Small fabrication shops and training schools want to automate MIG welding of brackets, frames and furniture, but the robots on offer are priced for car plants. We sell to them from a catalogue and need a six-axis welding robot arm on its own stand. It must carry a 350 A torch and a wire feeder of about 5 kg, both bought in.

It works in fume, spatter and grinding dust, beside tables 800 mm high, and is bolted to a workshop floor. Trainees will make mistakes: the three main axes need mechanical stops that hold the drive's full torque, and the arm must keep its pose when power fails. A local technician must be able to change any cable without taking the arm down. Welding current must never reach the arm.

Our controller is fixed. It has six drives for 220 V servo motors of up to 2 kW, 24 V for brakes, and two size 10B connectors.

| Need | Target or limit |
|---|---|
| Volume | 200 a year |
| Payload at the tool face | 6 kg, centred 100 mm ahead of the face and 80 mm off its axis |
| Reach, first axis to wrist centre | 1,500 mm |
| Ranges, base to tool | ±165°, 210°, 253°, ±180°, ±130°, ±360° |
| Speeds, base to tool | 175, 175, 185, 330, 360, 600°/s |
| Repeatability | ±0.1 mm |
| Tool face | ISO 9409-1-40-4-M6 |
| Floor space of the stand | 650 × 650 mm |
| Mass with stand, feeder and torch | at most 250 kg |
| Catalogue price without controller and welding source | at most €15,000 |

---

## What the arm must hold

The worst static case is the arm stretched level with 6 kg at the tool. The load's centre is then about 1.52 m from the shoulder. Estimated masses and levers are:

- lower arm: 21 kg at 0.32 m
- elbow with its drives: 17 kg at 0.71 m
- feeder and bracket: 6.6 kg at 0.75 m
- forearm: 7.5 kg at 1.13 m
- wrist: 2.5 kg at 1.34 m
- payload: 6 kg at 1.52 m

Together they ask about 440 N m of the shoulder. About the waist the same masses and the turret have an inertia near 61 kg m².

## Layout

The links are 180 mm from waist to shoulder, 640 mm to the elbow, then 45 mm up and 680 mm ahead to the wrist centre. Reach is 180 + 640 + √(45² + 680²) = 1,501 mm.

| Choice | Taken | Loses, and why |
|---|---|---|
| Elbow drive | Motor on the elbow axis | A parallel link from the shoulder saves 3.9 kg × 0.64 m × 9.81 = 24 N m, but its bars get in the way of 253° of travel |
| Wrist motors | Two in the forearm, with belts | Motors at the elbow relieve it of 0.95 kg × 0.43 m × 9.81 = 4 N m, but need nested shafts all along the forearm |
| Feeder | Over the elbow | On the turret it saves 49 N m, but the torch cable must then span the whole arm; here it is under a metre |
| Waist cables | A loop that rolls round a column | A slip ring suits endless turning; ±165° doesn't need it |
| Height | 620 mm pedestal | See below |

With the tool flange facing straight down, the wrist centre is about 565 mm above the seam, so 1,365 mm above the floor. The pedestal puts the shoulder at 1,070 mm, which leaves 1,470 mm of level reach. Bolted straight to the floor, the arm would have about 1,130 mm.

## Six drives

| Axis | Static need, N m | Rated / peak, N m | Motor and ratio | Motor speed at target |
|---|---|---|---|---|
| Waist | – | 412 / 1,029 | 1.8 kW, 121:1 | 3,530 rpm |
| Shoulder | 440 | 515 / 1,550 | 1.8 kW, 121:1 | 3,530 rpm |
| Elbow | 125 | 167 / 412 | 1 kW, 121:1 | 3,730 rpm |
| Roll | 14 | 39 / 98 | 400 W, 90:1 | 4,950 rpm |
| Bend | 14 | 15 / 29 | 100 W, 80:1 | 4,800 rpm |
| Turn | 5 | 7 / 23 | 100 W, 50:1 | 5,000 rpm |

The three large motors may run at 4,000 rpm and the small ones at 6,000. The waist's peak brings the stretched arm to full speed in 3.05 rad/s × 61 / 1,029 = 0.18 s, without the motor's own inertia.

The first three axes take cycloidal reducers, whose own main bearings carry the links. At the waist they see a static tipping moment of about 600 N m, and more than 1,550 N m at the shoulder's peak. The model has no separate slewing ring; the peak must be checked against the reducer's moment rating before that is settled. The last three take strain wave units, which are light and nearly free of backlash. Spur gears of 30 and 54 teeth set the roll motor beside the axis and leave room for a 22 mm cable way.

In the wrist, the bend unit's crossed rollers and a 6805 bearing stand 82 mm apart. The 6805 floats, so the fork isn't strained as it warms. The turn axis gets its motion by belt and mitre gears.

## Castings, sheet and price

At 200 a year the price aim rules out dies: large shapes are sand cast and plates are laser-cut. It also favours repeated parts, so waist and shoulder share a motor, as do bend and turn.

The links beyond the shoulder are aluminium. In iron, the lower arm's casting of roughly 10 kg would gain some 16 kg, or 50 N m at the shoulder. The elbow housing and forearm would use up the remaining 25 N m. Base and turret sit near the waist axis, where iron costs little inertia.

| Pieces | Material | Process and what it asks |
|---|---|---|
| Pedestal | S235 | Sawn tube and laser-cut plate, welded; top faced afterwards |
| Base | Cast iron | Sand cast over two cores, milled |
| Turret | Ductile iron | Sand cast; each reducer seat is cut together with its motor's bore |
| Lower arm, elbow housing, forearm, belt covers | A356 | Sand cast with 1.5° draft (covers 9°) and 2.5 mm stock; the three links get T6 |
| Roll case and its motor plate, junction box, wrist body, bearing cap and sleeve, pulleys, torch mount and holder | 6061-T6 | Milled or turned |
| Roll gears | 16MnCr5 | Hobbed, case-hardened, bores ground |
| Trunnion, cross shaft | C45 | Turned, journals ground |
| Tool flange | Stainless 303 | Turned, milled |
| Insulating disc | Phenolic laminate | Turned |
| Sheet covers, wrist motor plates, brackets | S235; liner bracket S355 | Laser-cut; some bent or rolled |
| Stop pin | S235 | Turned, left soft |
| Trough liner | PP | Laser-cut, rolled |
| Battery board | FR4 | Etched, populated |
| Gaskets | NBR; service gasket sponge rubber | Laser-cut |
| Roll tube; trunk shelf | Acetal | Turned; laser-cut |
| Trunk clamps, feeder screw caps | PA12 | Powder printed |

Motors, reducers, bearings, seals, belts, mitre gears, buffers, connectors, feeder and torch are bought.

## Stopping a runaway arm

A lug under the turret carries two polyurethane buffers. They meet a 32 mm pin behind the drum, 0.9° past the range. The drive's peak gives 1,029 / 0.18 = 5.7 kN, 56 mm above the pin's socket. A 25 mm pin would stand that, with 320 N m on a section of 1,520 mm³, or 210 MPa against a yield of 225, but only while the controller limits the motor: at three times its rated 5.7 N m, and without loss in the gears, it can give 3 × 5.7 × 121 = 2,070 N m, or 424 MPa. At 32 mm that is 2,070 / 0.18 × 56 / 3,190 = 202 MPa, so the pin holds the motor's full torque.

A full-speed overrun at full reach brings about ½ × 61 × 3.05² = 285 J, without the motor's rotor. The mild steel pin is meant to bend, stop the arm and be replaced, so that the base casting is spared; a notch in the turret's rim lets it out upward, with the waist at −90° and the pin turned in its socket to lean outward. But it bends only at about 225 × 32³ / 6 / 56 = 22 kN, twice the force of a 25 mm pin, and at up to 510 / 225 × 22 = 50 kN if its steel is at the top of its grade. Base, lug and waist bearing have yet to be checked for that, and the arm can't be released before. Shoulder and elbow have buffers and cast lugs at both ends. Their motors can give 2,070 and 3 × 3.2 × 121 = 1,160 N m, for which these lugs and buffers have yet to be calculated.

## Anchoring

The shoulder's 1,550 N m peak exceeds the righting moment of the weight, 209 kg × 9.81 × 0.29 m = 595 N m. Each of the four feet therefore takes three M12 anchors, whose hold in a workshop's concrete is still to be worked out.

## Cables that can be changed

Two trunks of 17 and 13 mm roll in a U of 102 mm radius inside the drum. They end in a junction box on the turret. From there a 32 mm conduit runs up the outside of the lower arm to a plate on the elbow; its ten leads fill 53% of the bore. The wrist leads pass through the roll axis and twist along it.

Power and encoder leads have a connector at each end; earth leads have a screwed lug. One trunk clamp opens through the battery window and the other through a covered window in the drum, with the waist at 164°.

A phenolic disc, bushes and a ceramic pin separate the torch from the tool flange. A plastic bush does the same for the live wire at its bracket.

## Assembly order

1. Weld the pedestal, anchor it and bolt on the base.
2. Fit the lower trunk clamp, liner and shelf. Lower the turret with its reducer and trunks, then fit the waist motor.
3. Add the shoulder drive, lower arm, elbow housing and elbow motor.
4. Build the roll drive onto the forearm on a bench and bolt both to the elbow, then fit the wrist.
5. Put the arm's harness on whole, then close the boxes.
6. Grease the gears and zero each axis with a gauge blade in its two notches, then add the feeder, with its two screw caps glued on, and the torch.

## Check against the brief

| Target | Verdict |
|---|---|
| 200 a year | Met: no process needs a die |
| 6 kg payload | Static torque is within the rating at shoulder, elbow, roll and turn. Not shown at the bend: 14 of 15 N m leaves under a tenth, on an estimated wrist mass and without the torch cable's pull. Both must be measured; if they use it up, the bend needs a larger unit |
| Reach | Met, 1,501 mm |
| Tables 800 mm high | Met, with 1,470 mm of level reach |
| Torch and feeder | Met: 350 A torch, feeder of 5.1 kg |
| Ranges | Met by the bare joints; the elbow goes 179° up but only 74° down, where the forearm nears the shoulder. With the torch on, roll and turn miss theirs, because its outside cable limits them; how far is to be tested, and the controller's limits must be set to suit. The full ranges would need a hollow wrist and a torch cable with a swivel, which the model doesn't have, so the buyer is asked whether narrower ones will do for welding |
| Speeds | Within every motor's top speed, but above the rated 3,000 rpm, so full speed at full load suits short moves only; to be tested |
| Repeatability | To be tested |
| Tool face | Met: four M6 on a 40 mm circle, 25 mm recess, 6 mm pin hole |
| Floor space | Met, 580 × 580 mm over the feet |
| Mass | 209 kg budgeted; castings may add some 15 kg. To be weighed |
| Stops | Waist pin holds the motor's full 2,070 N m by calculation; base, lug and waist bearing have yet to be checked for the 22 to 50 kN at which it bends. The controller must limit the motor to the 1,029 N m peak all the same, to spare the reducer. Shoulder and elbow stops aren't shown to hold their motors' full torque; all stops to be crash-tested |
| Pose without power | A spring-applied brake on every motor; to be tested |
| Cable change | Provided for, but a wrist lead needs its motor taken out first; to be tested. That axis's brake comes out with the motor, so the torch must be taken off or propped beforehand |
| Fume, spatter and dust | Seals and gaskets at gears, covers and boxes; to be tested. Conduit, torch cable, wire liner and the leads that run in the open have no spatter shield in the model and need sleeves or jackets that resist it |
| Insulation from the welding current | Provided for at torch, liner and feeder. Under the feeder, the drive's screw heads stand only 3 mm above the earthed bracket, which grinding dust can bridge, so both heads are closed in with glued plastic caps. To be tested |
| Controller | Met: 220 V motors up to 1.8 kW, 24 V brakes, two size 10B sockets |
| Price | Not costed; sand castings, laser-cut plates and shared motors serve it, but parts and hours must be priced against the €15,000 before release |

Weak spots I accept:

- A full-speed crash costs a pin or a set of buffers, provided that the castings and waist bearing prove strong enough.
- Roll, bend and turn have no mechanical stop and rely on their encoders.
- The lithium cells that keep the encoders' turn counts need changing in time.

design.py (build123d, millimetres) builds the pieces and their assembly, and ends with product, the parts list, where each made piece names the folder of its shop programs. Its other words: bodies: what moves as one, the first standing still; joins: how the copies of a body hold; joints: a tree, each at 0 in the pose drawn; couples: gears, screws, belts and cables; cables: drawn only; order: each copy with the way it comes from, and how far; show: about six seconds of the product at work; stands: false if it is held, hung or bolted down; mounted: what a wall, door or bench holds; yearly: how many are made in a year; spec: the ratings, loads, sizes and flows of such a product; turn: leaves its place by turning; drives: what moves each axis; tools: tool points with their payload; unit: two parts of one bought reducer or screw; tolerances: datums, sizes and fits that matter, by piece. Part 1 of 7:

FILE: design.py
"""Six-axis arc welding robot, 6 kg and 1,500 mm, with pedestal, wire feeder and torch."""

import functools
import math
from bisect import bisect
from itertools import accumulate
from typing import NamedTuple

from build123d import *


# ---------------------------------------------------------------- axes
# The robot faces -y. Along forearm and wrist, a size is a distance ahead of the elbow or of the wrist centre.
PEDESTAL_H, DISC_Z, SHOULDER_Z, SHOULDER_OUT = 620, 270, 180, 180
ARM_L, ROLL_UP, FOREARM_L, FLANGE_AT = 640, 45, 680, 105
ELBOW_POSE, BEND_POSE = 2.5, 1  # degrees down from the home pose

UP, DOWN, RIGHT, LEFT, BACK, FRONT = (0, 0, 1), (0, 0, -1), (1, 0, 0), (-1, 0, 0), (0, 1, 0), (0, -1, 0)
PITCH = {3: 0.5, 4: 0.7, 5: 0.8, 6: 1, 8: 1.25, 10: 1.5, 12: 1.75, 16: 2}
CLEARANCE = {3: 3.4, 4: 4.5, 5: 5.5, 6: 6.6, 8: 9, 10: 11, 12: 13.5, 16: 18}
HEAD = {3: 5.5, 4: 7, 5: 8.5, 6: 10, 8: 13, 10: 16, 12: 18, 16: 24}
NUTS = {4: (7, 3.2), 6: (10, 5.2)}  # across flats, height
PLAY = 0.04  # comes off every pilot
LEAD = 0.5  # lead-in of seats and pilots
DRAFT = 1.5
DRILL_POINT = 140
NOTCH_W = 3  # each axis is zeroed with a stepped gauge blade laid in two notches that face each other across its joint
GASKET_T, PLATE_T = 0.8, 4


class Holes(NamedTuple):
    """A pattern of holes that enter a face. With a pitch they are tapped; sink is (diameter, depth) of a counterbore."""
    face: Plane
    spots: list
    d: float
    depth: float
    through: bool = False
    pitch: float = 0
    reamed: bool = False
    sink: tuple = None
    point: float = DRILL_POINT


class Seat(NamedTuple):
    """A machined round recess or bore under a face. above: how much metal over the face goes with it."""
    face: Plane
    d: float
    depth: float
    lead: float = LEAD
    above: float = 0


class Groove(NamedTuple):
    """A ring groove in a face."""
    face: Plane
    inside: float
    outside: float
    depth: float


class Slot(NamedTuple):
    """One pass of an end mill in a face, from centre to centre."""
    face: Plane
    start: tuple
    end: tuple
    width: float
    depth: float


class Shell(NamedTuple):
    """A sheet that is rolled about z to an inner radius. Its rim and windows are (angle, height, corner radius, angle and z of the middle), its rounds (angle, z, diameter)."""
    r: float
    thickness: float
    rim: tuple
    rounds: list
    windows: tuple = ()


class Motor(NamedTuple):
    """An AC servo motor with brake and absolute encoder. Its shaft points to +z from the flange face, its sockets to +x."""
    side: float
    pilot: float
    boss: float
    pcd: float
    screw: int
    flange: float
    body: float
    cap_d: float
    cap: float
    shaft_d: float
    shaft: float
    key: float
    plug_d: float
    grams: tuple  # case, stator, rotor, brake, encoder, a bearing, a plug, and the seal if it has one
    seal_d: float = 0  # of the oil seal in its boss, where the shaft stands in grease


class Reducer(NamedTuple):
    """A two-stage cycloidal reducer. z runs from its output face toward its motor, whose flange is at motor_at."""
    outside: float
    pilot: float
    pcd: float
    screw: int
    length: float
    flange: tuple
    output: float
    bolt_r: float
    bolt: int
    motor_at: float
    dowel: tuple  # diameter, length, radius
    grams: tuple  # case, carrier, a disc, a crankshaft, a main bearing, input gear, seal
    through: bool = False


def on(x, y, z, out):
    """A face through that point, seen from outside: z is up on all upright faces."""
    return Plane((x, y, z), {LEFT: FRONT, RIGHT: BACK, BACK: LEFT}.get(out, RIGHT), out)


def polar(r, angle):
    return r * math.cos(math.radians(angle)), r * math.sin(math.radians(angle))


def radial(r, angle, z, lean=0):
    """A face that looks away from the z axis, and up by a slope."""
    return Plane((*polar(r, angle), z), (*polar(1, angle + 90), 0), (*polar(1, angle), lean))


def ring(count, pcd, start=0):
    return [polar(pcd / 2, start + 360 * k / count) for k in range(count)]


def grid(width, height, x=0, y=0):
    return [(x + i * width / 2, y + j * height / 2) for i, j in ((-1, -1), (1, -1), (1, 1), (-1, 1))]


def frame(width, height, radius, x=0, y=0):
    """The corners of a rounded rectangle."""
    return [(*corner, radius) for corner in grid(width, height, x, y)]


def tapped(face, spots, size, depth, through=False, pitch=0):
    return Holes(face, spots, size, depth, through, pitch or PITCH[size])


def cleared(face, spots, size, depth, sink=None):
    return Holes(face, spots, CLEARANCE[size], depth, True, sink=sink)


def reamed(face, spots, d, depth, through=False):
    return Holes(face, spots, d, depth, through, reamed=True)


def notch(face, angle, r0, r1, depth=3):
    return Slot(face, polar(r0, angle), polar(r1, angle), NOTCH_W, depth)


def beside(angle, along, aside):
    """A point on a ray from the origin, moved to the ray's left."""
    (x, y), (dx, dy) = polar(along, angle), polar(aside, angle + 90)
    return x + dx, y + dy


def drilled_depth(holes):
    """How deep the drill's full diameter goes in a blind hole."""
    return holes.depth + (2 * holes.pitch or 1 * holes.reamed)


def drilled_d(holes):
    return round(holes.d - (holes.pitch or 0.2 * holes.reamed), 2)


MAIN_MOTOR = Motor(110, 95, 5, 130, 8, 14, 161, 90, 58, 19, 32, 6, 22, (1900, 2600, 1300, 1000, 140, 52, 75, 2), 27)
ELBOW_MOTOR = Motor(80, 70, 3, 90, 6, 10, 178, 72, 30, 19, 32, 6, 18, (950, 1400, 820, 500, 40, 50, 45, 1.2), 27)
ROLL_MOTOR = Motor(60, 50, 3, 70, 5, 8, 110, 54, 30, 14, 26, 5, 10, (520, 520, 320, 270, 24, 20, 3, 1), 22)
WRIST_MOTOR = Motor(40, 30, 2.5, 46, 4, 5, 68, 36, 20, 8, 15, 0, 8, (160, 134, 77, 82, 8, 3.8, 2))
WAIST = Reducer(190, 160, 175, 8, 76, (28, 52), 128, 36, 12, 98, (10, 30, 51), (3500, 2800, 1000, 240, 300, 165, 14), through=True)  # size 40
SHOULDER = Reducer(222, 190, 206, 8, 84, (14, 50), 160, 44, 12, 108, (12, 30, 65), (4400, 4300, 1400, 380, 450, 225, 17))  # size 80: its case and screws show in the barrel
ELBOW = Reducer(145, 124, 135, 6, 65, (14, 34), 105, 35, 10, 113, (8, 20, 41), (1300, 1800, 480, 140, 190, 155, 11))  # size 20
CASE_FRONT, CARRIER_PILOT, ECCENTRIC, CRANK_CIRCLE = 6, 3, 1.3, 0.48  # the last is a share of the output's diameter
ORING_CORD, ORING_GROOVE = 2, (2.7, 1.5)  # width and depth: 25% squeeze
MOTOR_RING_CORD, MOTOR_RING_ROOM = 1.5, (2.1, 1.15)  # 23% squeeze
FACE_RING_INSET = 6  # from a carrier's rim to the bore of the O-ring under it
SHAFT_FLAT = 3.5  # from the axis of an 8 mm shaft
DOWEL_ANGLE, DIAMOND_PLAY, DIAMOND_LAND, DIAMOND_FLANK = 38, 0.02, 0.3, 30  # a g6 head in an H7 hole; its land is a share of its diameter
DIAMOND_GRIP = {5: 0.02, 6: 0.02, 8: 0.025, 10: 0.025, 12: 0.03}  # by diameter: an r6 shank over its H7 hole


def case_spots(reducer):
    return ring(16, reducer.pcd, 11.25)


def carrier_spots(reducer):
    return [polar(reducer.bolt_r, middle + side) for middle in (90, 270) for side in (-32, 0, 32)]


def dowel_spots(reducer):
    """The pilot alone centres each carrier. Two diamond dowels, relieved toward the axis, clock it and bear its torque beside the bolts' friction."""
    return ring(2, 2 * reducer.dowel[2], DOWEL_ANGLE)


def dowel_shank(length):
    return length / 2 - 1


def dowel_holes(seat, reducer):
    """In the floor of a carrier's seat."""
    d, length, _ = reducer.dowel
    return reamed(seat.face.offset(-seat.depth), dowel_spots(reducer), d, dowel_shank(length))


def motor_seats(face, motor, wall):
    """The recess in which an O-ring lies round a motor's pilot, and the pilot's bore under it."""
    width, depth = MOTOR_RING_ROOM
    return Seat(face, motor.pilot + 2 * width, depth, 0), Seat(face.offset(-depth), motor.pilot, wall - depth, 0.3)


def face_groove(seat, inset=FACE_RING_INSET):
    """The groove of the O-ring in the floor of a seat."""
    inside = seat.d - 2 * inset
    return Groove(seat.face.offset(-seat.depth), inside, inside + 2 * ORING_GROOVE[0], ORING_GROOVE[1])


def motor_spots(motor, x=0, y=0):
    return [(x + a, y + b) for a, b in ring(4 if motor.key else 2, motor.pcd, 45)]


# ---------------------------------------------------------------- pedestal
TOP_W, TOP_T, TOP_STOCK = 420, 19.5, 20
TOP_CHAMFER = 1  # on both cut edges; facing leaves half of the upper one
LEG_W, LEG_WALL, LEG_R, LEG_AT = 50, 4, 6, 182
RAIL_W, RAIL_WALL, RAIL_R, LOW_RAIL_Z = 40, 3, 4.5, 162
FOOT_W, FOOT_T, FOOT_AT, ANCHOR_AT = 150, 15, 215, 255
NEAR_ANCHOR_AT = 235  # two more anchors, close beside the leg, take its uplift
LEG_L, RAIL_L = PEDESTAL_H - TOP_T - FOOT_T, 2 * LEG_AT - LEG_W
RAIL_VENT = Holes(on(0, 0, -RAIL_W / 2, DOWN), [(0, 0)], 4, RAIL_WALL, True)  # lets the air out of a closed tube while it is welded
BASE_BOLT_SPOTS = grid(300, 300)
BASE_DOWEL_SPOTS = [(-150, -118), (150, 118)]
BASE_DOWEL, BASE_DIAMOND_PLAY = (10, 30), 0.06  # a round dowel places the base; a diamond one with a d9 head, relieved toward it, clocks it
TOP_OUTLINE = frame(TOP_W, TOP_W, 8)
TOP_FACE, TOP_BAND = on(0, 0, TOP_T, UP), frame(356, TOP_W + 4, 0)  # faced where the robot stands
TOP_BOLT_HOLES, TOP_DOWEL_HOLES = tapped(TOP_FACE, BASE_BOLT_SPOTS, 16, TOP_T, True), reamed(TOP_FACE, BASE_DOWEL_SPOTS, 10, 15)
TOP_EYE_HOLES = tapped(on(0, 0, TOP_STOCK, UP), grid(386, 240), 10, TOP_STOCK, True)  # for lifting eyes
FOOT_OUTLINE = frame(FOOT_W, FOOT_W, 8)
ANCHOR_SPOTS = [(ANCHOR_AT, ANCHOR_AT), (NEAR_ANCHOR_AT, LEG_AT), (LEG_AT, NEAR_ANCHOR_AT)]
FOOT_CUTS = [(x - FOOT_AT, y - FOOT_AT, 14) for x, y in ANCHOR_SPOTS + [(LEG_AT, LEG_AT)]]  # the last drains the leg

# ---------------------------------------------------------------- base
STOCK = 2.5  # on the machined faces of castings
FEET_W, FEET_T, DRUM_H, DRUM_R = 340, 20, 268, (161.5, 156.5)
FLOOR_Z, COLUMN_H, COLUMN_R, COLUMN_WALL, COLUMN_CEILING = FEET_T + 1.5, 263, (84, 72), 9, 232  # the column under the waist stands on the foot
DRUM_WALL, DUST_SEAL = (8, 6), (302, 310, 3)  # a felt ring on the rim wipes the turret's skirt
BOX_W, BOX_BACK, BOX_H, BOX_WALL, BOX_ROOF = 250, 225, 150, 8, 13  # connector box
LUG_W, LUG_ROOT_W, LUG_BUFFER = 28, 44, (25, 15, 8)  # buffers: diameter, length, stud
# 0.9 degrees past the range, a buffer of the turret lands on a mild steel pin behind the drum, which stands the motor's full 11.5 kN. An overrun at rated load,
# full reach and full speed brings 285 J: the pin bends at 22 to 50 kN, stops the waist in 4 degrees and is changed, to spare the base
STOP_PIN_D, STOP_PIN_L, STOP_PIN_R, STOP_SOCKET_L = 32, 130, 185, 58
BUTTRESS, BUTTRESS_H, BUTTRESS_BOSS = frame(72, 70, 10, 0, STOP_PIN_R - 3), 186, (58, 116)  # the boss hangs under the box's roof: diameter, z of its end
STOP_SOCKET = reamed(on(0, STOP_PIN_R, BUTTRESS_H, UP), [(0, 0)], STOP_PIN_D, STOP_SOCKET_L)
STOP_SET_SCREW = (8, 12)
STOP_SET_HOLE = tapped(on(0, BUTTRESS[2][1], BOX_H + 12, BACK), [(0, 0)], STOP_SET_SCREW[0], BUTTRESS[2][1] - STOP_PIN_R - STOP_PIN_D / 2 + 1, True)
# Each trunk rolls in a corrugated sleeve of its own, which two split clamps hold. A plastic liner keeps the sleeves off the drum's wall,
# and a shelf carries their upper run where the rolling bend never comes
TRUNKS = [(17, 25, 129.5, 8), (13, 20, 105, -10)]  # power and signal: diameter, diameter of the sleeve, radius in the trough, x in the turret's hole
TRUNK_CLAMP_ANGLE, TRUNK_CLAMP_R, TRUNK_CLAMP_W, TRUNK_CLAMP_H, TRUNK_CLAMP_PITCH, TRUNK_CLAMP_FOOT = 68, (92, 145.5), 28, 44, 14, 4
TRUNK_CAP_R, TRUNK_CAP_SCREW_Z, TRUNK_RIB, UPPER_RUN = (98, 139), 39, 1.2, 102  # the last in degrees, with the waist at 0
SHELF_Z, SHELF_T, SHELF_INNER_R, SHELF_ENDS, SHELF_SCREW_ANGLES = 212, 12, 88, (-35, 80), (0, 24, 48, 72)
# With the waist at 164 degrees, the upper clamp stands behind a window in the drum; the lower one lies behind the battery's lid
SERVICE_ANGLE, SERVICE_Z, SERVICE_WINDOW, SERVICE_SPOTS = 132, 212, (90, 64, 10), grid(42, 36, 0, -12)  # the spots are angles and heights
TROUGH_R, TROUGH_LINER_T, DRUM_LEAN = DRUM_R[1] - DRUM_WALL[1], 1.5, (DRUM_R[0] - DRUM_R[1]) / (DRUM_H + STOCK - FLOOR_Z)
SEAM_ANGLE, SEAM_GAP = -17, 4  # degrees: the shelf's screws hold one end of the liner, and the other slides behind the shelf as it warms
TROUGH_LINER = Shell(TROUGH_R - TROUGH_LINER_T - PLAY, TROUGH_LINER_T, (360 - SEAM_GAP, 242, 3, SEAM_ANGLE + 180, 145),
                     [(angle, SHELF_Z + SHELF_T / 2, CLEARANCE[6]) for angle in SHELF_SCREW_ANGLES],
                     ((104, 104, 10, 90, 84), (32, 60, 10, SERVICE_ANGLE, SERVICE_Z)))


def drum_r(z):
    return DRUM_R[0] - DRUM_LEAN * (z - FLOOR_Z)


def drum_face(angle, z):
    return radial(drum_r(z), angle, z, DRUM_LEAN)


def trunk_clamp_spots(angle):
    return [beside(angle, TRUNKS[0][2], side * TRUNK_CLAMP_PITCH / 2) for side in (1, -1)]


SERVICE_GASKET = Shell(round(drum_r(SERVICE_Z), 1), 3, (48, 92, 8, 0, 0), [(*spot, CLEARANCE[5]) for spot in SERVICE_SPOTS], ((33, *SERVICE_WINDOW[1:], 0, 0),))
SERVICE_COVER = SERVICE_GASKET._replace(r=SERVICE_GASKET.r + 2, thickness=2, windows=())  # it squeezes the sponge rubber by a third
SERVICE_AXIS = drum_face(SERVICE_ANGLE, SERVICE_Z).location * Plane((0, 0, -SERVICE_GASKET.r), UP, BACK).location
SERVICE_HOLES = [tapped(Plane(SERVICE_AXIS * radial(SERVICE_COVER.r, *spot).location), [(0, 0)], 5, 10, True) for spot in SERVICE_SPOTS]
SHELF_WALL_HOLES = [cleared(drum_face(angle, SHELF_Z + SHELF_T / 2), [(0, 0)], 5, DRUM_WALL[0]) for angle in SHELF_SCREW_ANGLES]
SHELF_HOLES = [tapped(Plane(Pos(0, 0, -SHELF_Z) * holes.face.offset(-holes.depth).location), [(0, 0)], 5, 14) for holes in SHELF_WALL_HOLES]
TRUNK_CLAMP_HOLES = cleared(on(0, 0, TRUNK_CLAMP_H / 2, UP), trunk_clamp_spots(0), 5, TRUNK_CLAMP_H / 2, (9.5, TRUNK_CLAMP_H / 2 - TRUNK_CLAMP_FOOT))
TRUNK_CROSS_HOLE = cleared(radial(TRUNK_CLAMP_R[1], 0, TRUNK_CAP_SCREW_Z), [(0, 0)], 4, TRUNK_CLAMP_R[1] - TRUNK_CLAMP_R[0], (7.6, 4))
TRUNK_CAP_NUT = radial(TRUNK_CAP_R[0] + NUTS[4][1] + 0.3, 0, TRUNK_CAP_SCREW_Z)  # the floor of its pocket
FLOOR_HOLES = tapped(on(0, 0, 0, DOWN), trunk_clamp_spots(-TRUNK_CLAMP_ANGLE), 5, FLOOR_Z, True)._replace(sink=(CLEARANCE[6], 10))
PLATE_Z, PLATE_H, PLATE_RIM = 81, 124, 16
SOCKET_PLATE, BATTERY_LID = (-50, 140), (73, 94)  # x of the middle, width
COLUMN_TOP = Seat(on(0, 0, COLUMN_H + STOCK, UP), 2 * COLUMN_R[0], STOCK, 0)
BASE_SEAT = Seat(on(0, 0, COLUMN_H, UP), WAIST.output, CARRIER_PILOT)
BASE_GROOVE = face_groove(BASE_SEAT)
BASE_TOP_HOLES = tapped(on(0, 0, COLUMN_H - CARRIER_PILOT, UP), carrier_spots(WAIST), 12, COLUMN_H - CARRIER_PILOT - COLUMN_CEILING, True)
BASE_PIN_HOLES = dowel_holes(BASE_SEAT, WAIST)
# Fresh grease comes by a tube from the box's roof, enters under a planet gear and rises through the reducer to the plug in the turret
BASE_GREASE_HOLE = tapped(BASE_TOP_HOLES.face, [(round(CRANK_CIRCLE * WAIST.output / 2), 0)], 8, BASE_TOP_HOLES.depth, True, 1)
ROOF_GREASE_HOLE = tapped(on(60, 180, BOX_H, UP), [(0, 0)], 8, BOX_ROOF, True, 1)
GREASE_WAY = (24, 60, 100)  # diameter, angle and height of the tube's hole in the column: it crosses the trough under the shelf
WAIST_ZERO, ZERO_RIB = 30, frame(24, 24, 7, 155)  # a rib on the drum carries the zero notch outside the felt
WAIST_NOTCH_R = (DUST_SEAL[1] / 2 + 2, DRUM_R[0] + 5)
BASE_NOTCH = notch(on(0, 0, DRUM_H, UP), WAIST_ZERO, *WAIST_NOTCH_R, 4)
BASE_BOLT_HOLES = cleared(on(0, 0, FLOOR_Z, UP), BASE_BOLT_SPOTS, 16, FLOOR_Z, (33, FLOOR_Z - FEET_T))
BASE_JACK_HOLES = tapped(on(0, 0, 0, DOWN), grid(310, 190), 10, FLOOR_Z, True)  # clear of the bolts' washers
BASE_DOWEL_HOLES = reamed(on(0, 0, 0, DOWN), [(x, -y) for x, y in BASE_DOWEL_SPOTS], 10, 16)
BOX_FACE = on(0, BOX_BACK, PLATE_Z, BACK)


def plate_spots(width, x=0):
    return grid(width - PLATE_RIM, PLATE_H - PLATE_RIM, x)


def box_window(width, x=0):
    return frame(width - 2 * PLATE_RIM, PLATE_H - 2 * PLATE_RIM, 9, x)


BOX_WINDOWS = [box_window(w, -x) for x, w in (SOCKET_PLATE, BATTERY_LID)]
BOX_HOLES = tapped(BOX_FACE, [s for x, w in (SOCKET_PLATE, BATTERY_LID) for s in plate_spots(w, -x)], 5, 10.5)
# Heavy-duty bulkhead housing, size 10B: cut-out 35 x 65, screws at 32 x 83
SOCKET_X, SOCKET_CUT, SOCKET_SCREWS, SOCKET_SIZE = (-27, 27), (35, 65), (32, 83), (43, 93, 29)
SOCKET_PLATE_HOLES = tapped(on(0, 0, PLATE_T, UP), [s for x in SOCKET_X for s in grid(*SOCKET_SCREWS, x)], 4, PLATE_T, True)
EARTH_HOLE = tapped(on(SOCKET_PLATE[0], 186, BOX_H, UP), [(0, 0)], 6, BOX_ROOF, True)  # in the box's roof, over the sockets
BASE_ACCESS_HOLES = Holes(on(0, 0, 0, DOWN), [(holes.face.origin.X, -holes.face.origin.Y) for holes in (EARTH_HOLE, ROOF_GREASE_HOLE)], 20, FLOOR_Z, True)  # for a driver; the pedestal closes them
BOARD_W, BOARD_H, BOARD_R, BOARD_T, BOARD_SPOTS, BOARD_PLUG, SPACER_L = 54, 84, 3, 1.6, grid(45, 75), (0, 33), 7
CELL_SPOTS, CELL_PEGS = [(-9.5, 17), (9.5, 17)], [(2.75, 6), (49.23, -6)]  # each AA holder's plus pin, and its pegs from there
LID_HOLES = tapped(on(0, 0, PLATE_T, UP), BOARD_SPOTS, 3, PLATE_T, True)

# ---------------------------------------------------------------- turret (z from the underside of its disc)
DISC_R, DISC_T, SKIRT_R, BOSS_R = 176, 30, (150, 161), 102
WAIST_OUT_Z = COLUMN_H - CARRIER_PILOT - DISC_Z
WAIST_SEAT_Z, WAIST_MOTOR_Z = WAIST_OUT_Z + WAIST.flange[1], WAIST_OUT_Z + WAIST.motor_at
BARREL_R, BARREL_END, SHOULDER_OUT_X = 115, 20, -100
SHOULDER_SEAT_X, SHOULDER_MOTOR_X = SHOULDER_OUT_X + SHOULDER.flange[1], SHOULDER_OUT_X + SHOULDER.motor_at
MOTOR_WELL_D = 156
NECK = [(-165, 18), (-203, 80), (-120, SHOULDER_Z), (-68, SHOULDER_Z - 20), (-72, 60), (-100, 30)]  # y, z: ties the barrel to the disc
# The arm's lug lands flat on a buffer 2 degrees past each end of the shoulder's range; the angles are from upright toward the front
STOP_ANGLE, STOP_W, STOP_R, STOP_END, STOP_FACE_AT = 137, 36, 155, -95, 13
BACK_STOP_ANGLE, BACK_STOP_Y = -77, -33
FRONT_BUFFER, BACK_BUFFER, BUFFER_R, BUFFER_X = (35, 25, 10), (35, 55, 10), 134, -77
LUG_Y, LUG_Z, LUG_BUFFER_Z = (-195, -165), (-42, -8, 24), -28  # waist stop
LUG_HOLE = tapped(on(LUG_W / 2, sum(LUG_Y) / 2, LUG_BUFFER_Z, RIGHT), [(0, 0)], LUG_BUFFER[2], LUG_W, True)
JUNCTION_AT, JUNCTION_SIZE, JUNCTION_PAD_Z = (133, 5), (58, 120, 84), 50
JUNCTION_SPOTS, JUNCTION_EARTH, TRUNK_X = [(-13, -42), (-13, 42), (15, 26)], (13, -42), -2
LINER_POST = (59, 30)
LINER_FOOT_SPOTS = [(27, -5.5), (27, 5.5)]
GREASE_R = 68
WAIST_UNDER, WAIST_TOP = on(0, 0, WAIST_SEAT_Z, DOWN), on(0, 0, WAIST_MOTOR_Z, UP)
SHOULDER_INNER, SHOULDER_OUTER = on(SHOULDER_SEAT_X, -SHOULDER_OUT, SHOULDER_Z, LEFT), on(SHOULDER_MOTOR_X, -SHOULDER_OUT, SHOULDER_Z, RIGHT)
WAIST_FLANGE_ROOM = Seat(on(0, 0, 0, DOWN), WAIST.outside + 4, WAIST_SEAT_Z, 0)
WAIST_BORE = Seat(WAIST_UNDER, WAIST.pilot, WAIST.length - WAIST.flange[1] + 2, 1)
WAIST_WALL = WAIST_MOTOR_Z - WAIST_SEAT_Z - WAIST_BORE.depth
WAIST_RING_ROOM, WAIST_MOTOR_BORE = motor_seats(WAIST_TOP, MAIN_MOTOR, WAIST_WALL)
SHOULDER_FLANGE_ROOM = Seat(SHOULDER_INNER.offset(45), 2 * BARREL_R + 4, 45, 0)
SHOULDER_BORE = Seat(SHOULDER_INNER, SHOULDER.pilot, SHOULDER.length - SHOULDER.flange[1] + 2, 1)
SHOULDER_MOTOR_WELL = Seat(SHOULDER_OUTER.offset(STOCK), MOTOR_WELL_D, STOCK, 0, BARREL_END)
SHOULDER_WALL = SHOULDER_MOTOR_X - SHOULDER_SEAT_X - SHOULDER_BORE.depth
SHOULDER_RING_ROOM, SHOULDER_MOTOR_BORE = motor_seats(SHOULDER_OUTER, MAIN_MOTOR, SHOULDER_WALL)
TURRET_HARNESS_HOLE = Seat(on(JUNCTION_AT[0] + TRUNK_X, JUNCTION_AT[1], JUNCTION_PAD_Z, UP), 40, 36, 1)
WAIST_GREASE_SPOTS, SHOULDER_GREASE_SPOTS = [(-30, GREASE_R - 4)], [(0, GREASE_R), (0, -GREASE_R)]
TURRET_UNDER_HOLES = tapped(WAIST_UNDER, case_spots(WAIST), 8, 18.5)
EYE_SEAT_Z, EYE_BOSS_Z, EYE_SEAT_D, EYE_RISE = 37, 19, 28, 9  # DIN 580 M10 lifting eyes bear on level seats
EYE_HOLES = tapped(on(0, 0, EYE_SEAT_Z, UP), [polar(128, angle) for angle in (52, 135, 215, 310)], 10, EYE_SEAT_Z - EYE_BOSS_Z, True)
EYE_SEATS = [Seat(on(x, y, EYE_SEAT_Z + EYE_RISE, UP), EYE_SEAT_D, EYE_RISE, 0) for x, y in EYE_HOLES.spots]
HANGER_ANGLE, HANGER_PAD = -32, frame(40, 32, 5, 139)  # a pad under the disc carries the trunks' upper clamp
HANGER_HOLES = tapped(on(0, 0, 0, DOWN), trunk_clamp_spots(-HANGER_ANGLE), 5, 10)
TURRET_NOTCHES = [notch(on(0, 0, 0, DOWN), -WAIST_ZERO, *WAIST_NOTCH_R)]
SHOULDER_ZERO = 24  # behind upright
TURRET_NOTCHES.append(notch(SHOULDER_INNER, 90 + SHOULDER_ZERO, SHOULDER.outside / 2 - 1, BARREL_R + 2))
# Through the disc's rim: with the waist at -90 degrees, the stop pin comes out upward
STOP_PIN_WAY = Slot(on(0, 0, DISC_T + 4, UP), polar(STOP_PIN_R, 180), polar(STOP_PIN_R + 20, 180), STOP_PIN_D + 4, DISC_T + 4)
STOP_FACE = Plane(SHOULDER_INNER.from_local_coords((*beside(90 - STOP_ANGLE, BUFFER_R, STOP_FACE_AT), SHOULDER_SEAT_X - BUFFER_X)), LEFT, (0, *polar(1, STOP_ANGLE)))
STOP_FLANK = Slot(SHOULDER_INNER.offset(SHOULDER_SEAT_X - STOP_END), *(beside(90 - STOP_ANGLE, r, STOP_FACE_AT + 8) for r in (BARREL_R - 8, STOP_R + 10)), 16, BUFFER_X + 20 - STOP_END)
STOP_HOLES = [tapped(STOP_FACE, [(0, 0)], FRONT_BUFFER[2], 13), tapped(WAIST_TOP, [(BUFFER_X, BACK_STOP_Y)], BACK_BUFFER[2], 13)]
TURRET_TOP_HOLES = [tapped(WAIST_TOP, motor_spots(MAIN_MOTOR), 8, 13),
                    tapped(WAIST_TOP, WAIST_GREASE_SPOTS, 8, WAIST_WALL, True, 1),
                    tapped(WAIST_TOP, [(LINER_POST[0] + x, LINER_POST[1] + y) for x, y in LINER_FOOT_SPOTS], 5, 12),
                    tapped(on(*JUNCTION_AT, JUNCTION_PAD_Z, UP), JUNCTION_SPOTS, 5, 13), tapped(on(*JUNCTION_AT, JUNCTION_PAD_Z, UP), [JUNCTION_EARTH], 6, 13)]
TURRET_INNER_HOLES = tapped(SHOULDER_INNER, case_spots(SHOULDER), 8, 16.5)
TURRET_OUTER_HOLES = [tapped(SHOULDER_OUTER, motor_spots(MAIN_MOTOR), 8, 13), tapped(SHOULDER_OUTER, SHOULDER_GREASE_SPOTS, 8, SHOULDER_WALL, True, 1)]

JUNCTION_ROOM, JUNCTION_FLOOR, CONDUIT_Z = (46, 104, 11), 8, 44
JUNCTION_OUTLINE = frame(*JUNCTION_SIZE[:2], 4)
JUNCTION_TOP, JUNCTION_INSIDE = on(0, 0, JUNCTION_SIZE[2], UP), on(0, 0, JUNCTION_FLOOR, UP)
FRAME_SPOTS, JUNCTION_LID_SPOTS = [(0, -43), (0, 37)], grid(47, 109)
# Finished leads pass the lid with their plugs on: a split entry frame closes round them, over the cut-out of a size 10B housing
ENTRY_SIZE, ENTRY_CELL = (54, 98, 16), 20
POWER_SPOTS, ENCODER_SPOTS = ([(side * ENTRY_CELL / 2, y) for y in (ENTRY_CELL, 0)] for side in (1, -1))  # waist, shoulder
BLANK_SPOTS = [(side * ENTRY_CELL / 2, -ENTRY_CELL) for side in (1, -1)]
JUNCTION_FLOOR_HOLES = [cleared(JUNCTION_INSIDE, JUNCTION_SPOTS, 5, JUNCTION_FLOOR), cleared(JUNCTION_INSIDE, [JUNCTION_EARTH], 6, JUNCTION_FLOOR), tapped(JUNCTION_INSIDE, FRAME_SPOTS, 4, JUNCTION_FLOOR, True)]
JUNCTION_TRUNK_HOLE = Seat(on(TRUNK_X, 0, 0, DOWN), TURRET_HARNESS_HOLE.d, JUNCTION_FLOOR, 1)
JUNCTION_TOP_HOLES = tapped(JUNCTION_TOP, JUNCTION_LID_SPOTS, 5, 11)
JUNCTION_LID_HOLES = tapped(on(0, 0, PLATE_T, UP), grid(*SOCKET_SCREWS), 4, PLATE_T, True)
# The arm's harness brings its own plate; its two plugs pass the window behind it
JUNCTION_FRONT, JUNCTION_WALL = on(0, -JUNCTION_SIZE[1] / 2, CONDUIT_Z, FRONT), (JUNCTION_SIZE[1] - JUNCTION_ROOM[1]) / 2 + 2  # with the room's round corners
CONDUIT_WINDOW, CONDUIT_PLATE_SPOTS = frame(36, 36, 9), grid(44, 44)
JUNCTION_FRONT_HOLES = tapped(JUNCTION_FRONT, CONDUIT_PLATE_SPOTS, 4, 8.5)
CONDUIT_D, FITTING_L, FITTING_THREAD = 32, 38, 12
CONDUIT_PLATE_HOLE = tapped(on(0, 0, PLATE_T, UP), [(0, 0)], CONDUIT_D, PLATE_T, True, 1.5)
# Screened leads, over the sheath. Power, with two brake cores: 4 x 1.5 mm2 for waist and shoulder, 4 x 1 for the elbow, 4 x 0.5 for roll and wrist. Then the encoder's
MAIN_LEADS, ELBOW_LEADS, WRIST_LEADS, FEEDER_LEAD_D, EARTH_LEAD_D = (12, 6), (8.5, 6), (6.5, 5), 6, 3.5
LINER_W, LINER_T, LINER_BEND_R, LINER_FOOT, LINER_H, LINER_REACH, LINER_HOLE_AT, LINER_TILT = 28, 6, 10, 35, 296, 74, 60, 15

# ---------------------------------------------------------------- lower arm (z from the shoulder axis)
ELBOW_OUT_X = -103
HUB_R, HUB_FLOOR_T, HUB_WELL_D, ARM_WALL = (100, 80), (18, 16), (120, 96), 9
# z, x from, x to, half depth, fullness
ARM_ROWS = [(-97, -146, -104, 97, 3.5), (10, -150, -104, 96, 3.5), (60, -167, -104, 89, 3.5), (120, -175, -106, 75, 4), (200, -177, -110, 65, 4), (320, -178, -112, 61, 4),
            (470, -180, -114, 60, 4), (540, -174, -112, 64, 4), (595, -161, -107, 73, 3.5), (630, -151, -106, 77, 3.5), (717, -148, -106, 77, 3.5)]
ARM_HOLLOW = (72, 580)
CORE_HOLE_Z, CORE_HOLE_D = (230, 430), 40
CLAMP_Z, CLAMP_PAD_X, CLAMP_STAND = (168, 520), -185, 36
ARM_LUG_Z, ARM_LUG_X, ARM_LUG_FRONT = (112, 154), BUFFER_X + FRONT_BUFFER[0] / 2 - 0.5, STOP_FACE_AT + FRONT_BUFFER[1]
ARM_LUG_DROP = SHOULDER_Z - WAIST_MOTOR_Z - BACK_BUFFER[1]  # from the shoulder axis to the plane of the lug's back
ELBOW_LUG_R, ELBOW_LUG_H, ELBOW_LUG_W, ELBOW_LUG_X, ELBOW_BUFFER = 94, 22, 26, -73, (20, 12, 6)
ELBOW_LUG_Z, ELBOW_BUFFER_X = ARM_L - ELBOW_LUG_R, ELBOW_LUG_X - ELBOW_BUFFER[0] / 2 - 2
HUBS = [(0, SHOULDER, SHOULDER_OUT_X), (ARM_L, ELBOW, ELBOW_OUT_X)]
HUB_SEATS = [Seat(on(x + CARRIER_PILOT, 0, z, RIGHT), reducer.output, CARRIER_PILOT) for z, reducer, x in HUBS]
HUB_GROOVES = [face_groove(seat) for seat in HUB_SEATS]
HUB_WASHERS = [(13, 24, 2.5), (10.5, 18, 1.6)]  # ISO 7089 and ISO 7092: they spread the bolts' load on the aluminium
HUB_FLOORS = [on(x - t - STOCK, 0, z, LEFT) for (z, _, x), t in zip(HUBS, HUB_FLOOR_T)]
HUB_HOLES = [cleared(floor, carrier_spots(reducer), reducer.bolt, t + STOCK, (washer[1] + 2, STOCK)) for floor, (_, reducer, _), t, washer in zip(HUB_FLOORS, HUBS, HUB_FLOOR_T, HUB_WASHERS)]
# Old grease leaves each reducer in front of its two planet gears
HUB_DRAINS = [tapped(floor, ring(2, round(CRANK_CIRCLE * seat.d)), 8, t + STOCK, True, 1) for floor, seat, t in zip(HUB_FLOORS, HUB_SEATS, HUB_FLOOR_T)]
HUB_SUMPS = [Holes(seat.face.offset(8), drains.spots, 20, 17, point=118) for seat, drains in zip(HUB_SEATS, HUB_DRAINS)]
CORE_SEATS = [Seat(on(-114, 0, z, RIGHT), CORE_HOLE_D, 16, 0, 6) for z in CORE_HOLE_Z]
HUB_PIN_HOLES = [dowel_holes(seat, reducer)._replace(reamed=False, point=118) for seat, (_, reducer, _) in zip(HUB_SEATS, HUBS)]  # reamed to the bottom, in a jig
ARM_LUG_FACE, ELBOW_LUG_FACE = on(ARM_LUG_X, 0, 0, RIGHT), on(ELBOW_LUG_X, 0, ELBOW_LUG_Z, RIGHT)
ARM_LUG_ROOM = frame(ARM_LUG_FRONT + 14, ARM_LUG_Z[1] - ARM_LUG_Z[0] + 22, 9, ARM_LUG_FRONT / 2 - 7, sum(ARM_LUG_Z) / 2)  # milled out of the cast bar, for the front buffer
ELBOW_LUG_FLANKS = [Slot(ELBOW_LUG_FACE, *((side * (ELBOW_LUG_W / 2 + 5), end * (ELBOW_LUG_H / 2 + 2)) for end in (1, -1)), 10, ELBOW_BUFFER[0] + 4) for side in (1, -1)]
ELBOW_LUG_HOLE = tapped(on(ELBOW_BUFFER_X, ELBOW_LUG_W / 2, ELBOW_LUG_Z, BACK), [(0, 0)], ELBOW_BUFFER[2], ELBOW_LUG_W, True)
ARM_NOTCHES = [notch(ARM_LUG_FACE, 90 - SHOULDER_ZERO, 120, 130), notch(HUB_SEATS[1].face, 0, HUB_R[1] - 7, HUB_R[1] + 4)]
CLAMP_HOLES = tapped(on(CLAMP_PAD_X, 0, 0, LEFT), [(0, z) for z in CLAMP_Z], 6, 10)

# ---------------------------------------------------------------- elbow housing (origin on the elbow axis)
ELBOW_R, ELBOW_RIM_X, ELBOW_PARTING = 80, -96, 12
ELBOW_SEAT_X, ELBOW_MOTOR_X = ELBOW_OUT_X + ELBOW.flange[1], ELBOW_OUT_X + ELBOW.motor_at
ELBOW_CHAMBER = (116, -10)  # diameter, x of its floor
NOSE_END, NOSE_TOP, SIDE_X = 228, 110, -64
# ahead, above and below the roll axis, x from, x to, fullness
NOSE_ROWS = [(50, 60, 60, -60, 84, 5), (100, 62, 60, -60, 84, 5), (160, 62, 60, -60, 84, 5), (185, 62, 62, -62, 85, 7), (210, 64, 64, -63, 86, 9), (NOSE_END + 6, 64, 64, -63, 86, 9)]
NOSE_ROOM, NOSE_ROOM_FROM = frame(126, 104, 24, 15), 74
ELBOW_WEB = [(-10, -72), (26, -76, 40), (205, -10), (205, 50), (95, 98, 40), (-32, 70)]  # ahead, z
ELBOW_RANGE, ELBOW_OVERRUN = (-179, 74), 1.5  # degrees down from the home pose: 253 in all; then a buffer of the arm's lug lands flat on a milled flank of the cam
CAM_R, CAM_FLANK = (ELBOW_LUG_R - ELBOW_BUFFER[0] / 2, ELBOW_LUG_R + ELBOW_BUFFER[0] / 2), ELBOW_LUG_W / 2 + ELBOW_BUFFER[1]
CAM_ENDS = [(ELBOW_RANGE[1] + ELBOW_OVERRUN - 90, 1), (ELBOW_RANGE[0] - ELBOW_OVERRUN + 270, -1)]  # where the lug then points, above the forearm's direction; the cam's side of it
SIDE_AT, SIDE_SIZE, SIDE_WINDOW = 166, (116, 88), frame(82, 68, 12, -7)
SIDE_SPOTS, SIDE_CONDUIT, SIDE_SOCKET_SPOTS = grid(103, 76), (-22, 4), [(23, y) for y in (-24, 0, 24)]  # sockets: power and encoder of the elbow, feeder
ROLL_FLANGE, ROLL_BOLT_SPOTS, ROLL_DOWEL_SPOTS = frame(150, 128, 22, 11), grid(126, 104, 11), [(11, -57.5), (11, 57.5)]
FEEDER_PAD_AT, FEEDER_PAD = 140, (84, 96)
FEEDER_PAD_SPOTS = grid(60, 70, ELBOW_PARTING, -FEEDER_PAD_AT)
NOSE_FACE, SIDE_FACE = on(0, -NOSE_END, ROLL_UP, FRONT), on(SIDE_X, -SIDE_AT, ROLL_UP, LEFT)
ELBOW_FLANGE_ROOM = Seat(on(ELBOW_RIM_X, 0, 0, LEFT), ELBOW.outside + 2, ELBOW_SEAT_X - ELBOW_RIM_X)
ELBOW_BORE = Seat(on(ELBOW_SEAT_X, 0, 0, LEFT), ELBOW.pilot, ELBOW.length - ELBOW.flange[1] + 2, 1)
ELBOW_MOTOR_FACE = on(ELBOW_MOTOR_X, 0, 0, RIGHT)
ELBOW_RING_ROOM, ELBOW_MOTOR_BORE = motor_seats(ELBOW_MOTOR_FACE, ELBOW_MOTOR, ELBOW_MOTOR_X - ELBOW_CHAMBER[1])
ELBOW_MOTOR_PAD = frame(88, 88, 9)
ELBOW_LEFT_HOLES = [tapped(ELBOW_BORE.face, case_spots(ELBOW), 6, 12), tapped(SIDE_FACE, SIDE_SPOTS, 4, 9.5)]
ELBOW_RIGHT_HOLES = tapped(ELBOW_MOTOR_FACE, motor_spots(ELBOW_MOTOR), 6, 12)
NOSE_HOLES = [tapped(NOSE_FACE, ROLL_BOLT_SPOTS, 6, 15), reamed(NOSE_FACE, ROLL_DOWEL_SPOTS, 6, 8)]
FEEDER_PAD_HOLES = tapped(on(0, 0, NOSE_TOP, UP), FEEDER_PAD_SPOTS, 6, 15, True)
ELBOW_GREASE_HOLES = tapped(on(ELBOW_PARTING, 0, 0, RIGHT), [(0, -52), (0, 52)], 8, ELBOW_PARTING - ELBOW_CHAMBER[1] + 1, True, 1)  # beside the motor
CAM_FLANKS = [Slot(ELBOW_FLANGE_ROOM.face, *(beside(angle, r, side * (CAM_FLANK - 5)) for r in (CAM_R[1] + 10, CAM_R[0])), 10, ELBOW_LUG_X - ELBOW_RIM_X) for angle, side in CAM_ENDS]
ELBOW_NOTCH = notch(ELBOW_FLANGE_ROOM.face, 180, ELBOW.outside / 2 + 4, ELBOW_R + 4)
SIDE_TOP, SIDE_EARTH, STRIP_SPOTS = on(0, 0, PLATE_T, UP), (-2, -25), [(-16, -26), (-16, 26)]
SIDE_PLATE_HOLES = [tapped(SIDE_TOP, [SIDE_CONDUIT], CONDUIT_D, PLATE_T, True, 1.5), tapped(SIDE_TOP, SIDE_SOCKET_SPOTS, 16, PLATE_T, True, 1.5), tapped(SIDE_TOP, [SIDE_EARTH], 6, PLATE_T, True),
                    tapped(SIDE_TOP, STRIP_SPOTS, 3, PLATE_T, True)]

# ---------------------------------------------------------------- roll drive (z ahead of the nose's face)
ROLL_CASE_D, ROLL_CASE_L, ROLL_FLANGE_T = 127, 74, 22
GEAR_ROOM_D, GEAR_ROOM_L, PINION_ROOM_D, ROLL_UNIT_AT = 86, 26, 40, 34
GEAR_MODULE, PINION_TEETH, WHEEL_TEETH, BACKLASH = 1, 30, 54, 0.08
GEAR_CENTRES = GEAR_MODULE * (PINION_TEETH + WHEEL_TEETH) / 2
PINION_AT, PINION_W, WHEEL_AT, WHEEL_W, WHEEL_L, WHEEL_HUB_D = 6, 12, 7, 10, 18, 44
KEYWAY_DEPTH = 2.3  # DIN 6885 for a 14 mm shaft
PINION_HUB_D, PINION_HUB_L = 26, 9
PINION_HOLE = tapped(on(0, PINION_HUB_D / 2, -PINION_HUB_L / 2, BACK), [(0, 0)], 4, PINION_HUB_D / 2 - 6, True)
# Hollow strain wave unit, size 25; z from the face of its circular spline
ROLL_UNIT_D, ROLL_OUT_D, ROLL_OUT, ROLL_SHAFT, ROLL_SHAFT_END = 86, 110, (22, 44), (29, 38), -12
ROLL_UNIT_SPOTS, ROLL_OUT_SPOTS, WHEEL_SPOTS = ring(12, 77, 15), ring(12, 102, 15), ring(6, 33.5)
ROLL_SEAL_D, ROLL_SEAL_W = 122, 7
ROLL_FRONT, ROLL_REAR = on(0, 0, ROLL_CASE_L, UP), on(0, 0, 0, DOWN)
ROLL_CASE_SEATS = [Seat(ROLL_FRONT, ROLL_SEAL_D, ROLL_SEAL_W), Seat(ROLL_FRONT.offset(-ROLL_SEAL_W), ROLL_OUT_D + 3, 17, 0),
                   Seat(ROLL_FRONT.offset(-ROLL_SEAL_W - 17), ROLL_UNIT_D, ROLL_CASE_L - ROLL_SEAL_W - 17 - ROLL_UNIT_AT),
                   Seat(on(0, 0, ROLL_UNIT_AT, UP), 46, ROLL_UNIT_AT - GEAR_ROOM_L, 0)]
GEAR_ROOMS = [Seat(ROLL_REAR, GEAR_ROOM_D, GEAR_ROOM_L), Seat(on(GEAR_CENTRES, 0, 0, DOWN), PINION_ROOM_D, ROLL_FLANGE_T - 2, 0)]
ROLL_PLATE, ROLL_PLATE_T, ROLL_PLATE_SPIGOT, ROLL_SPIGOT_D, ROLL_GASKET_T = frame(121, 98, 24, 15), 8, 2.5, GEAR_ROOM_D - 2 * PLAY, 0.5
ROLL_PLATE_SPOTS = [(-33, -37), (58, -39), (58, 39), (-33, 37)]
ROLL_CASE_HOLES = [cleared(ROLL_REAR, ROLL_BOLT_SPOTS, 6, ROLL_FLANGE_T), reamed(ROLL_REAR, ROLL_DOWEL_SPOTS, 6, 9), tapped(ROLL_REAR, ROLL_PLATE_SPOTS, 5, 10),
                   cleared(on(0, 0, GEAR_ROOM_L, DOWN), ROLL_UNIT_SPOTS, 4, ROLL_UNIT_AT - GEAR_ROOM_L),
                   Holes(ROLL_REAR, motor_spots(ROLL_MOTOR, GEAR_CENTRES)[::3], CLEARANCE[6], 2)]  # room for the tips of two motor screws
# Gears and strain wave unit share one sealed room of grease; it is filled at the pinion and drained across the wheel
ROLL_GREASE_HOLES = [tapped(on(x, 0, ROLL_FLANGE_T / 2, out), [(0, 0)], 8, abs(x - wall) + 1, True, 1)
                     for x, wall, out in ((ROLL_FLANGE[1][0], GEAR_CENTRES + PINION_ROOM_D / 2, RIGHT), (ROLL_FLANGE[0][0], -GEAR_ROOM_D / 2, LEFT))]
ROLL_ZERO_R = 69  # on its +x side the barrel swells to this radius, so that the zero notch has flanks outside the seal's seat
ROLL_BARREL = [(*polar(ROLL_CASE_D / math.sqrt(2), angle), ROLL_CASE_D / 2 if angle else (ROLL_CASE_D / math.sqrt(2) - ROLL_ZERO_R) / (math.sqrt(2) - 1)) for angle in (0, 90, 180, 270)]
ROLL_NOTCH = notch(ROLL_FRONT, 0, ROLL_SEAL_D / 2 + NOTCH_W, ROLL_ZERO_R + 3, 5)
TUBE_SEAL = (34, 4)
TUBE_D, TUBE_BORE, TUBE_RECESS, TUBE_PLAY, TUBE_SPOTS, WRIST_LEAD_AT = 26, 22, (74, 6), 0.1, ring(6, 63), 4
TUBE_FLANGE = tuple(size - TUBE_PLAY for size in TUBE_RECESS)  # six screws draw it onto its O-ring in the forearm, clear of the reducer's face
TUBE_HOLES = cleared(on(0, 0, 0, UP), TUBE_SPOTS, 3, TUBE_FLANGE[1], (6, 3.2))
ROLL_PLATE_BACK = on(0, 0, -ROLL_PLATE_T, DOWN)
ROLL_MOTOR_FACE, ROLL_PLATE_FRONT = on(GEAR_CENTRES, 0, -ROLL_PLATE_T, DOWN), on(0, 0, ROLL_PLATE_SPIGOT, UP)
ROLL_RING_ROOM, ROLL_MOTOR_BORE = motor_seats(ROLL_MOTOR_FACE, ROLL_MOTOR, ROLL_MOTOR.boss + 0.5)
TUBE_SEAL_SEAT = Seat(ROLL_PLATE_FRONT, *TUBE_SEAL)

ROLL_PLATE_WAYS = [Seat(face, d, ROLL_PLATE_T + ROLL_PLATE_SPIGOT, lead) for face, d, lead in ((ROLL_MOTOR_FACE, GEAR_MODULE * (PINION_TEETH + 2) + 2, 0), (ROLL_PLATE_BACK, TUBE_D + 0.5, 0))]
ROLL_PLATE_HOLES = [cleared(ROLL_PLATE_BACK, ROLL_PLATE_SPOTS, 5, ROLL_PLATE_T), tapped(ROLL_PLATE_BACK, motor_spots(ROLL_MOTOR, GEAR_CENTRES), 5, ROLL_PLATE_T + ROLL_PLATE_SPIGOT, True)]
WHEEL_WEB = ROLL_UNIT_AT + ROLL_SHAFT_END - WHEEL_AT
WHEEL_HOLES = cleared(on(0, 0, 0, DOWN), WHEEL_SPOTS, 3, WHEEL_WEB)
ROLL_FACE_AT = NOSE_END + ROLL_UNIT_AT + ROLL_OUT[1]
TUBE_L = ROLL_FACE_AT - NOSE_END + ROLL_PLATE_T - 2

# ---------------------------------------------------------------- forearm (origin on the roll axis, over the elbow)
COLLAR = (ROLL_FACE_AT - 3, 335)
CHEEK_X, FORK_X, FORK_DEPTH, FORK_TIP_R = 46, 37, 100, 49
# ahead, half width, half height, fullness
FOREARM_ROWS = [(COLLAR[0] - 2 * STOCK, 65, 65, 2), (330, 65, 65, 2.1), (385, 64, 65, 3.2), (450, 63, 63, 3.6), (560, 62, 57, 4), (660, 62, 51, 4), (FOREARM_L + FORK_TIP_R, 62, 50, 4)]
FOREARM_ROOM_ROWS = [(322, 28, 28, 2), (348, 35, 46, 3), (385, 36, 57, 4), (450, 36, 56, 4.2), (572, 36, 49, 4)]
COLLAR_HOLE_D = 44
BELT_CENTRES, MOTOR_RISE = 255, 22  # belt 600-5M on two pulleys of 18 teeth
WRIST_MOTOR_AT = FOREARM_L - round(math.sqrt(BELT_CENTRES ** 2 - MOTOR_RISE ** 2))
MOTOR_WINDOW = frame(58, 90, 4, 5)
MOTOR_PLATE, MOTOR_PLATE_T, MOTOR_PLATE_SPOTS, SLOT_TRAVEL = frame(88, 40, 3, 5), 4, [(-31, 0), (41, -12), (41, 12)], 4
MOTOR_PLATE_HOLES = tapped(on(0, 0, MOTOR_PLATE_T, UP), motor_spots(WRIST_MOTOR), 4, MOTOR_PLATE_T, True)
BEND_PILOT_D, BEND_FLANGE_D, BEND_FLANGE_T, BEND_SPOTS = 63, 79, 4, ring(8, 71)
COVER_R, COVER_L, COVER_H, COVER_WALL, COVER_LEAN, COVER_EDGE_R = (45, 54), 287, 20.5, 3.5, 9, 12
COVER_SPOTS, COVER_BOSS_D, COVER_SCREW_SEAT = [(x, side * y) for x, y in ((54, 37), (180, 41), (315, 34)) for side in (-1, 1)], 14, 10
COLLAR_FACE = on(0, -COLLAR[0], 0, BACK)
COLLAR_SEATS = [Seat(COLLAR_FACE, ROLL_OUT_D, 3), Seat(COLLAR_FACE.offset(-3), *TUBE_RECESS)]
# The roll's grease ends at two O-rings: one under the reducer's face, one under the tube's flange. The holes between them are blind
COLLAR_GROOVES = [face_groove(seat, 12) for seat in COLLAR_SEATS]
COLLAR_TUBE_HOLES = tapped(COLLAR_GROOVES[1].face, TUBE_SPOTS, 3, 8.5)
COLLAR_HOLES = tapped(COLLAR_FACE.offset(-3), ROLL_OUT_SPOTS, 4, 9.5)


def cheek(side, ahead=FOREARM_L, rise=0):
    """The machined face of a cheek, 1 on the right and -1 on the left: x points to the elbow, and the left one stands on its head."""
    return Plane((side * CHEEK_X, -ahead, side * rise), BACK, (side, 0, 0))


CHEEK_SEATS = {side: Seat(cheek(side), BEND_PILOT_D, CHEEK_X - FORK_X) for side in (1, -1)}
CHEEK_HOLES = {side: [tapped(cheek(side), BEND_SPOTS, 3, CHEEK_X - FORK_X, True), tapped(cheek(side), COVER_SPOTS, 4, 11),
                      tapped(cheek(side, WRIST_MOTOR_AT, MOTOR_RISE), MOTOR_PLATE_SPOTS, 4, 13, True)] for side in (1, -1)}
ZERO_LUG_W, BEND_ZERO_R = 14, 55  # cast lugs on the collar and on the right cheek's tip carry the zero notches
FOREARM_NOTCHES = [notch(COLLAR_FACE, 180, ROLL_SEAL_D / 2 + NOTCH_W, ROLL_ZERO_R + 3, 5), notch(cheek(1), 180, FORK_TIP_R, BEND_ZERO_R + 3, CHEEK_X - FORK_X + 1)]
COVER_HOLES = cleared(on(0, 0, COVER_H, UP), COVER_SPOTS, 4, COVER_H, (8, COVER_H - COVER_SCREW_SEAT))
# HTD 5M, 18 teeth: a groove has a round root, flanks that open by 6 degrees and round tips, for a tooth of 2.06 x R1.49 with fillets of 0.43
PULLEY_TEETH, PULLEY_D, PULLEY_W, PULLEY_RIM, PULLEY_AT = 18, 27.5, 11, (32, 1), 4.5
GROOVE_DEPTH, GROOVE_R, GROOVE_FLANK, GROOVE_TIP_R = 2.2, 1.6, 6, 0.5
SMALL_SHAFT_D, BELT_W, BELT_T = 8, 9, 1.7
PULLEY_HOLE = tapped(on(PULLEY_D / 2, 0, 6, RIGHT), [(0, 0)], 4, 11, True)

# ---------------------------------------------------------------- wrist (origin at its centre
BALL_R, WRIST_FLAT, WRIST_NOSE_R, WRIST_NOSE_L, WRIST_NECK = 46, 35.5, 34.5, 76, (22, 52)
BEND_OUT_D, BEND_OUT_X, BEND_OUT_SPOTS, GEAR_CHAMBER_D, GEAR_CHAMBER_X = 50, -24, ring(6, 27), 36, -19
TRUNNION_D, TRUNNION_X, TRUNNION_T, TRUNNION_SPOTS = 54, 27, 4, ring(6, 47, 30)
MITRE_TEETH, MITRE_FACE, MITRE_BACK, MITRE_HUB_D, MITRE_SCREW_AT = 25, 5, 23, 20, 19
TURN_UNIT_D, TURN_UNIT_L, TURN_FLANGE_D, TURN_FLANGE_T, TURN_OUT_D, TURN_OUT_L, TURN_SPOTS = 54, 24, 68, 8, 44, 16, ring(8, 61, 22.5)
BEARINGS = {"688": (8, 10.6, 16, 5), "6805": (25, 28.8, 37, 7), "6201": (12, 18.4, 32, 10)}  # bore, over the inner ring, outside, width; the 688 and 6805 are sealed, 2RS
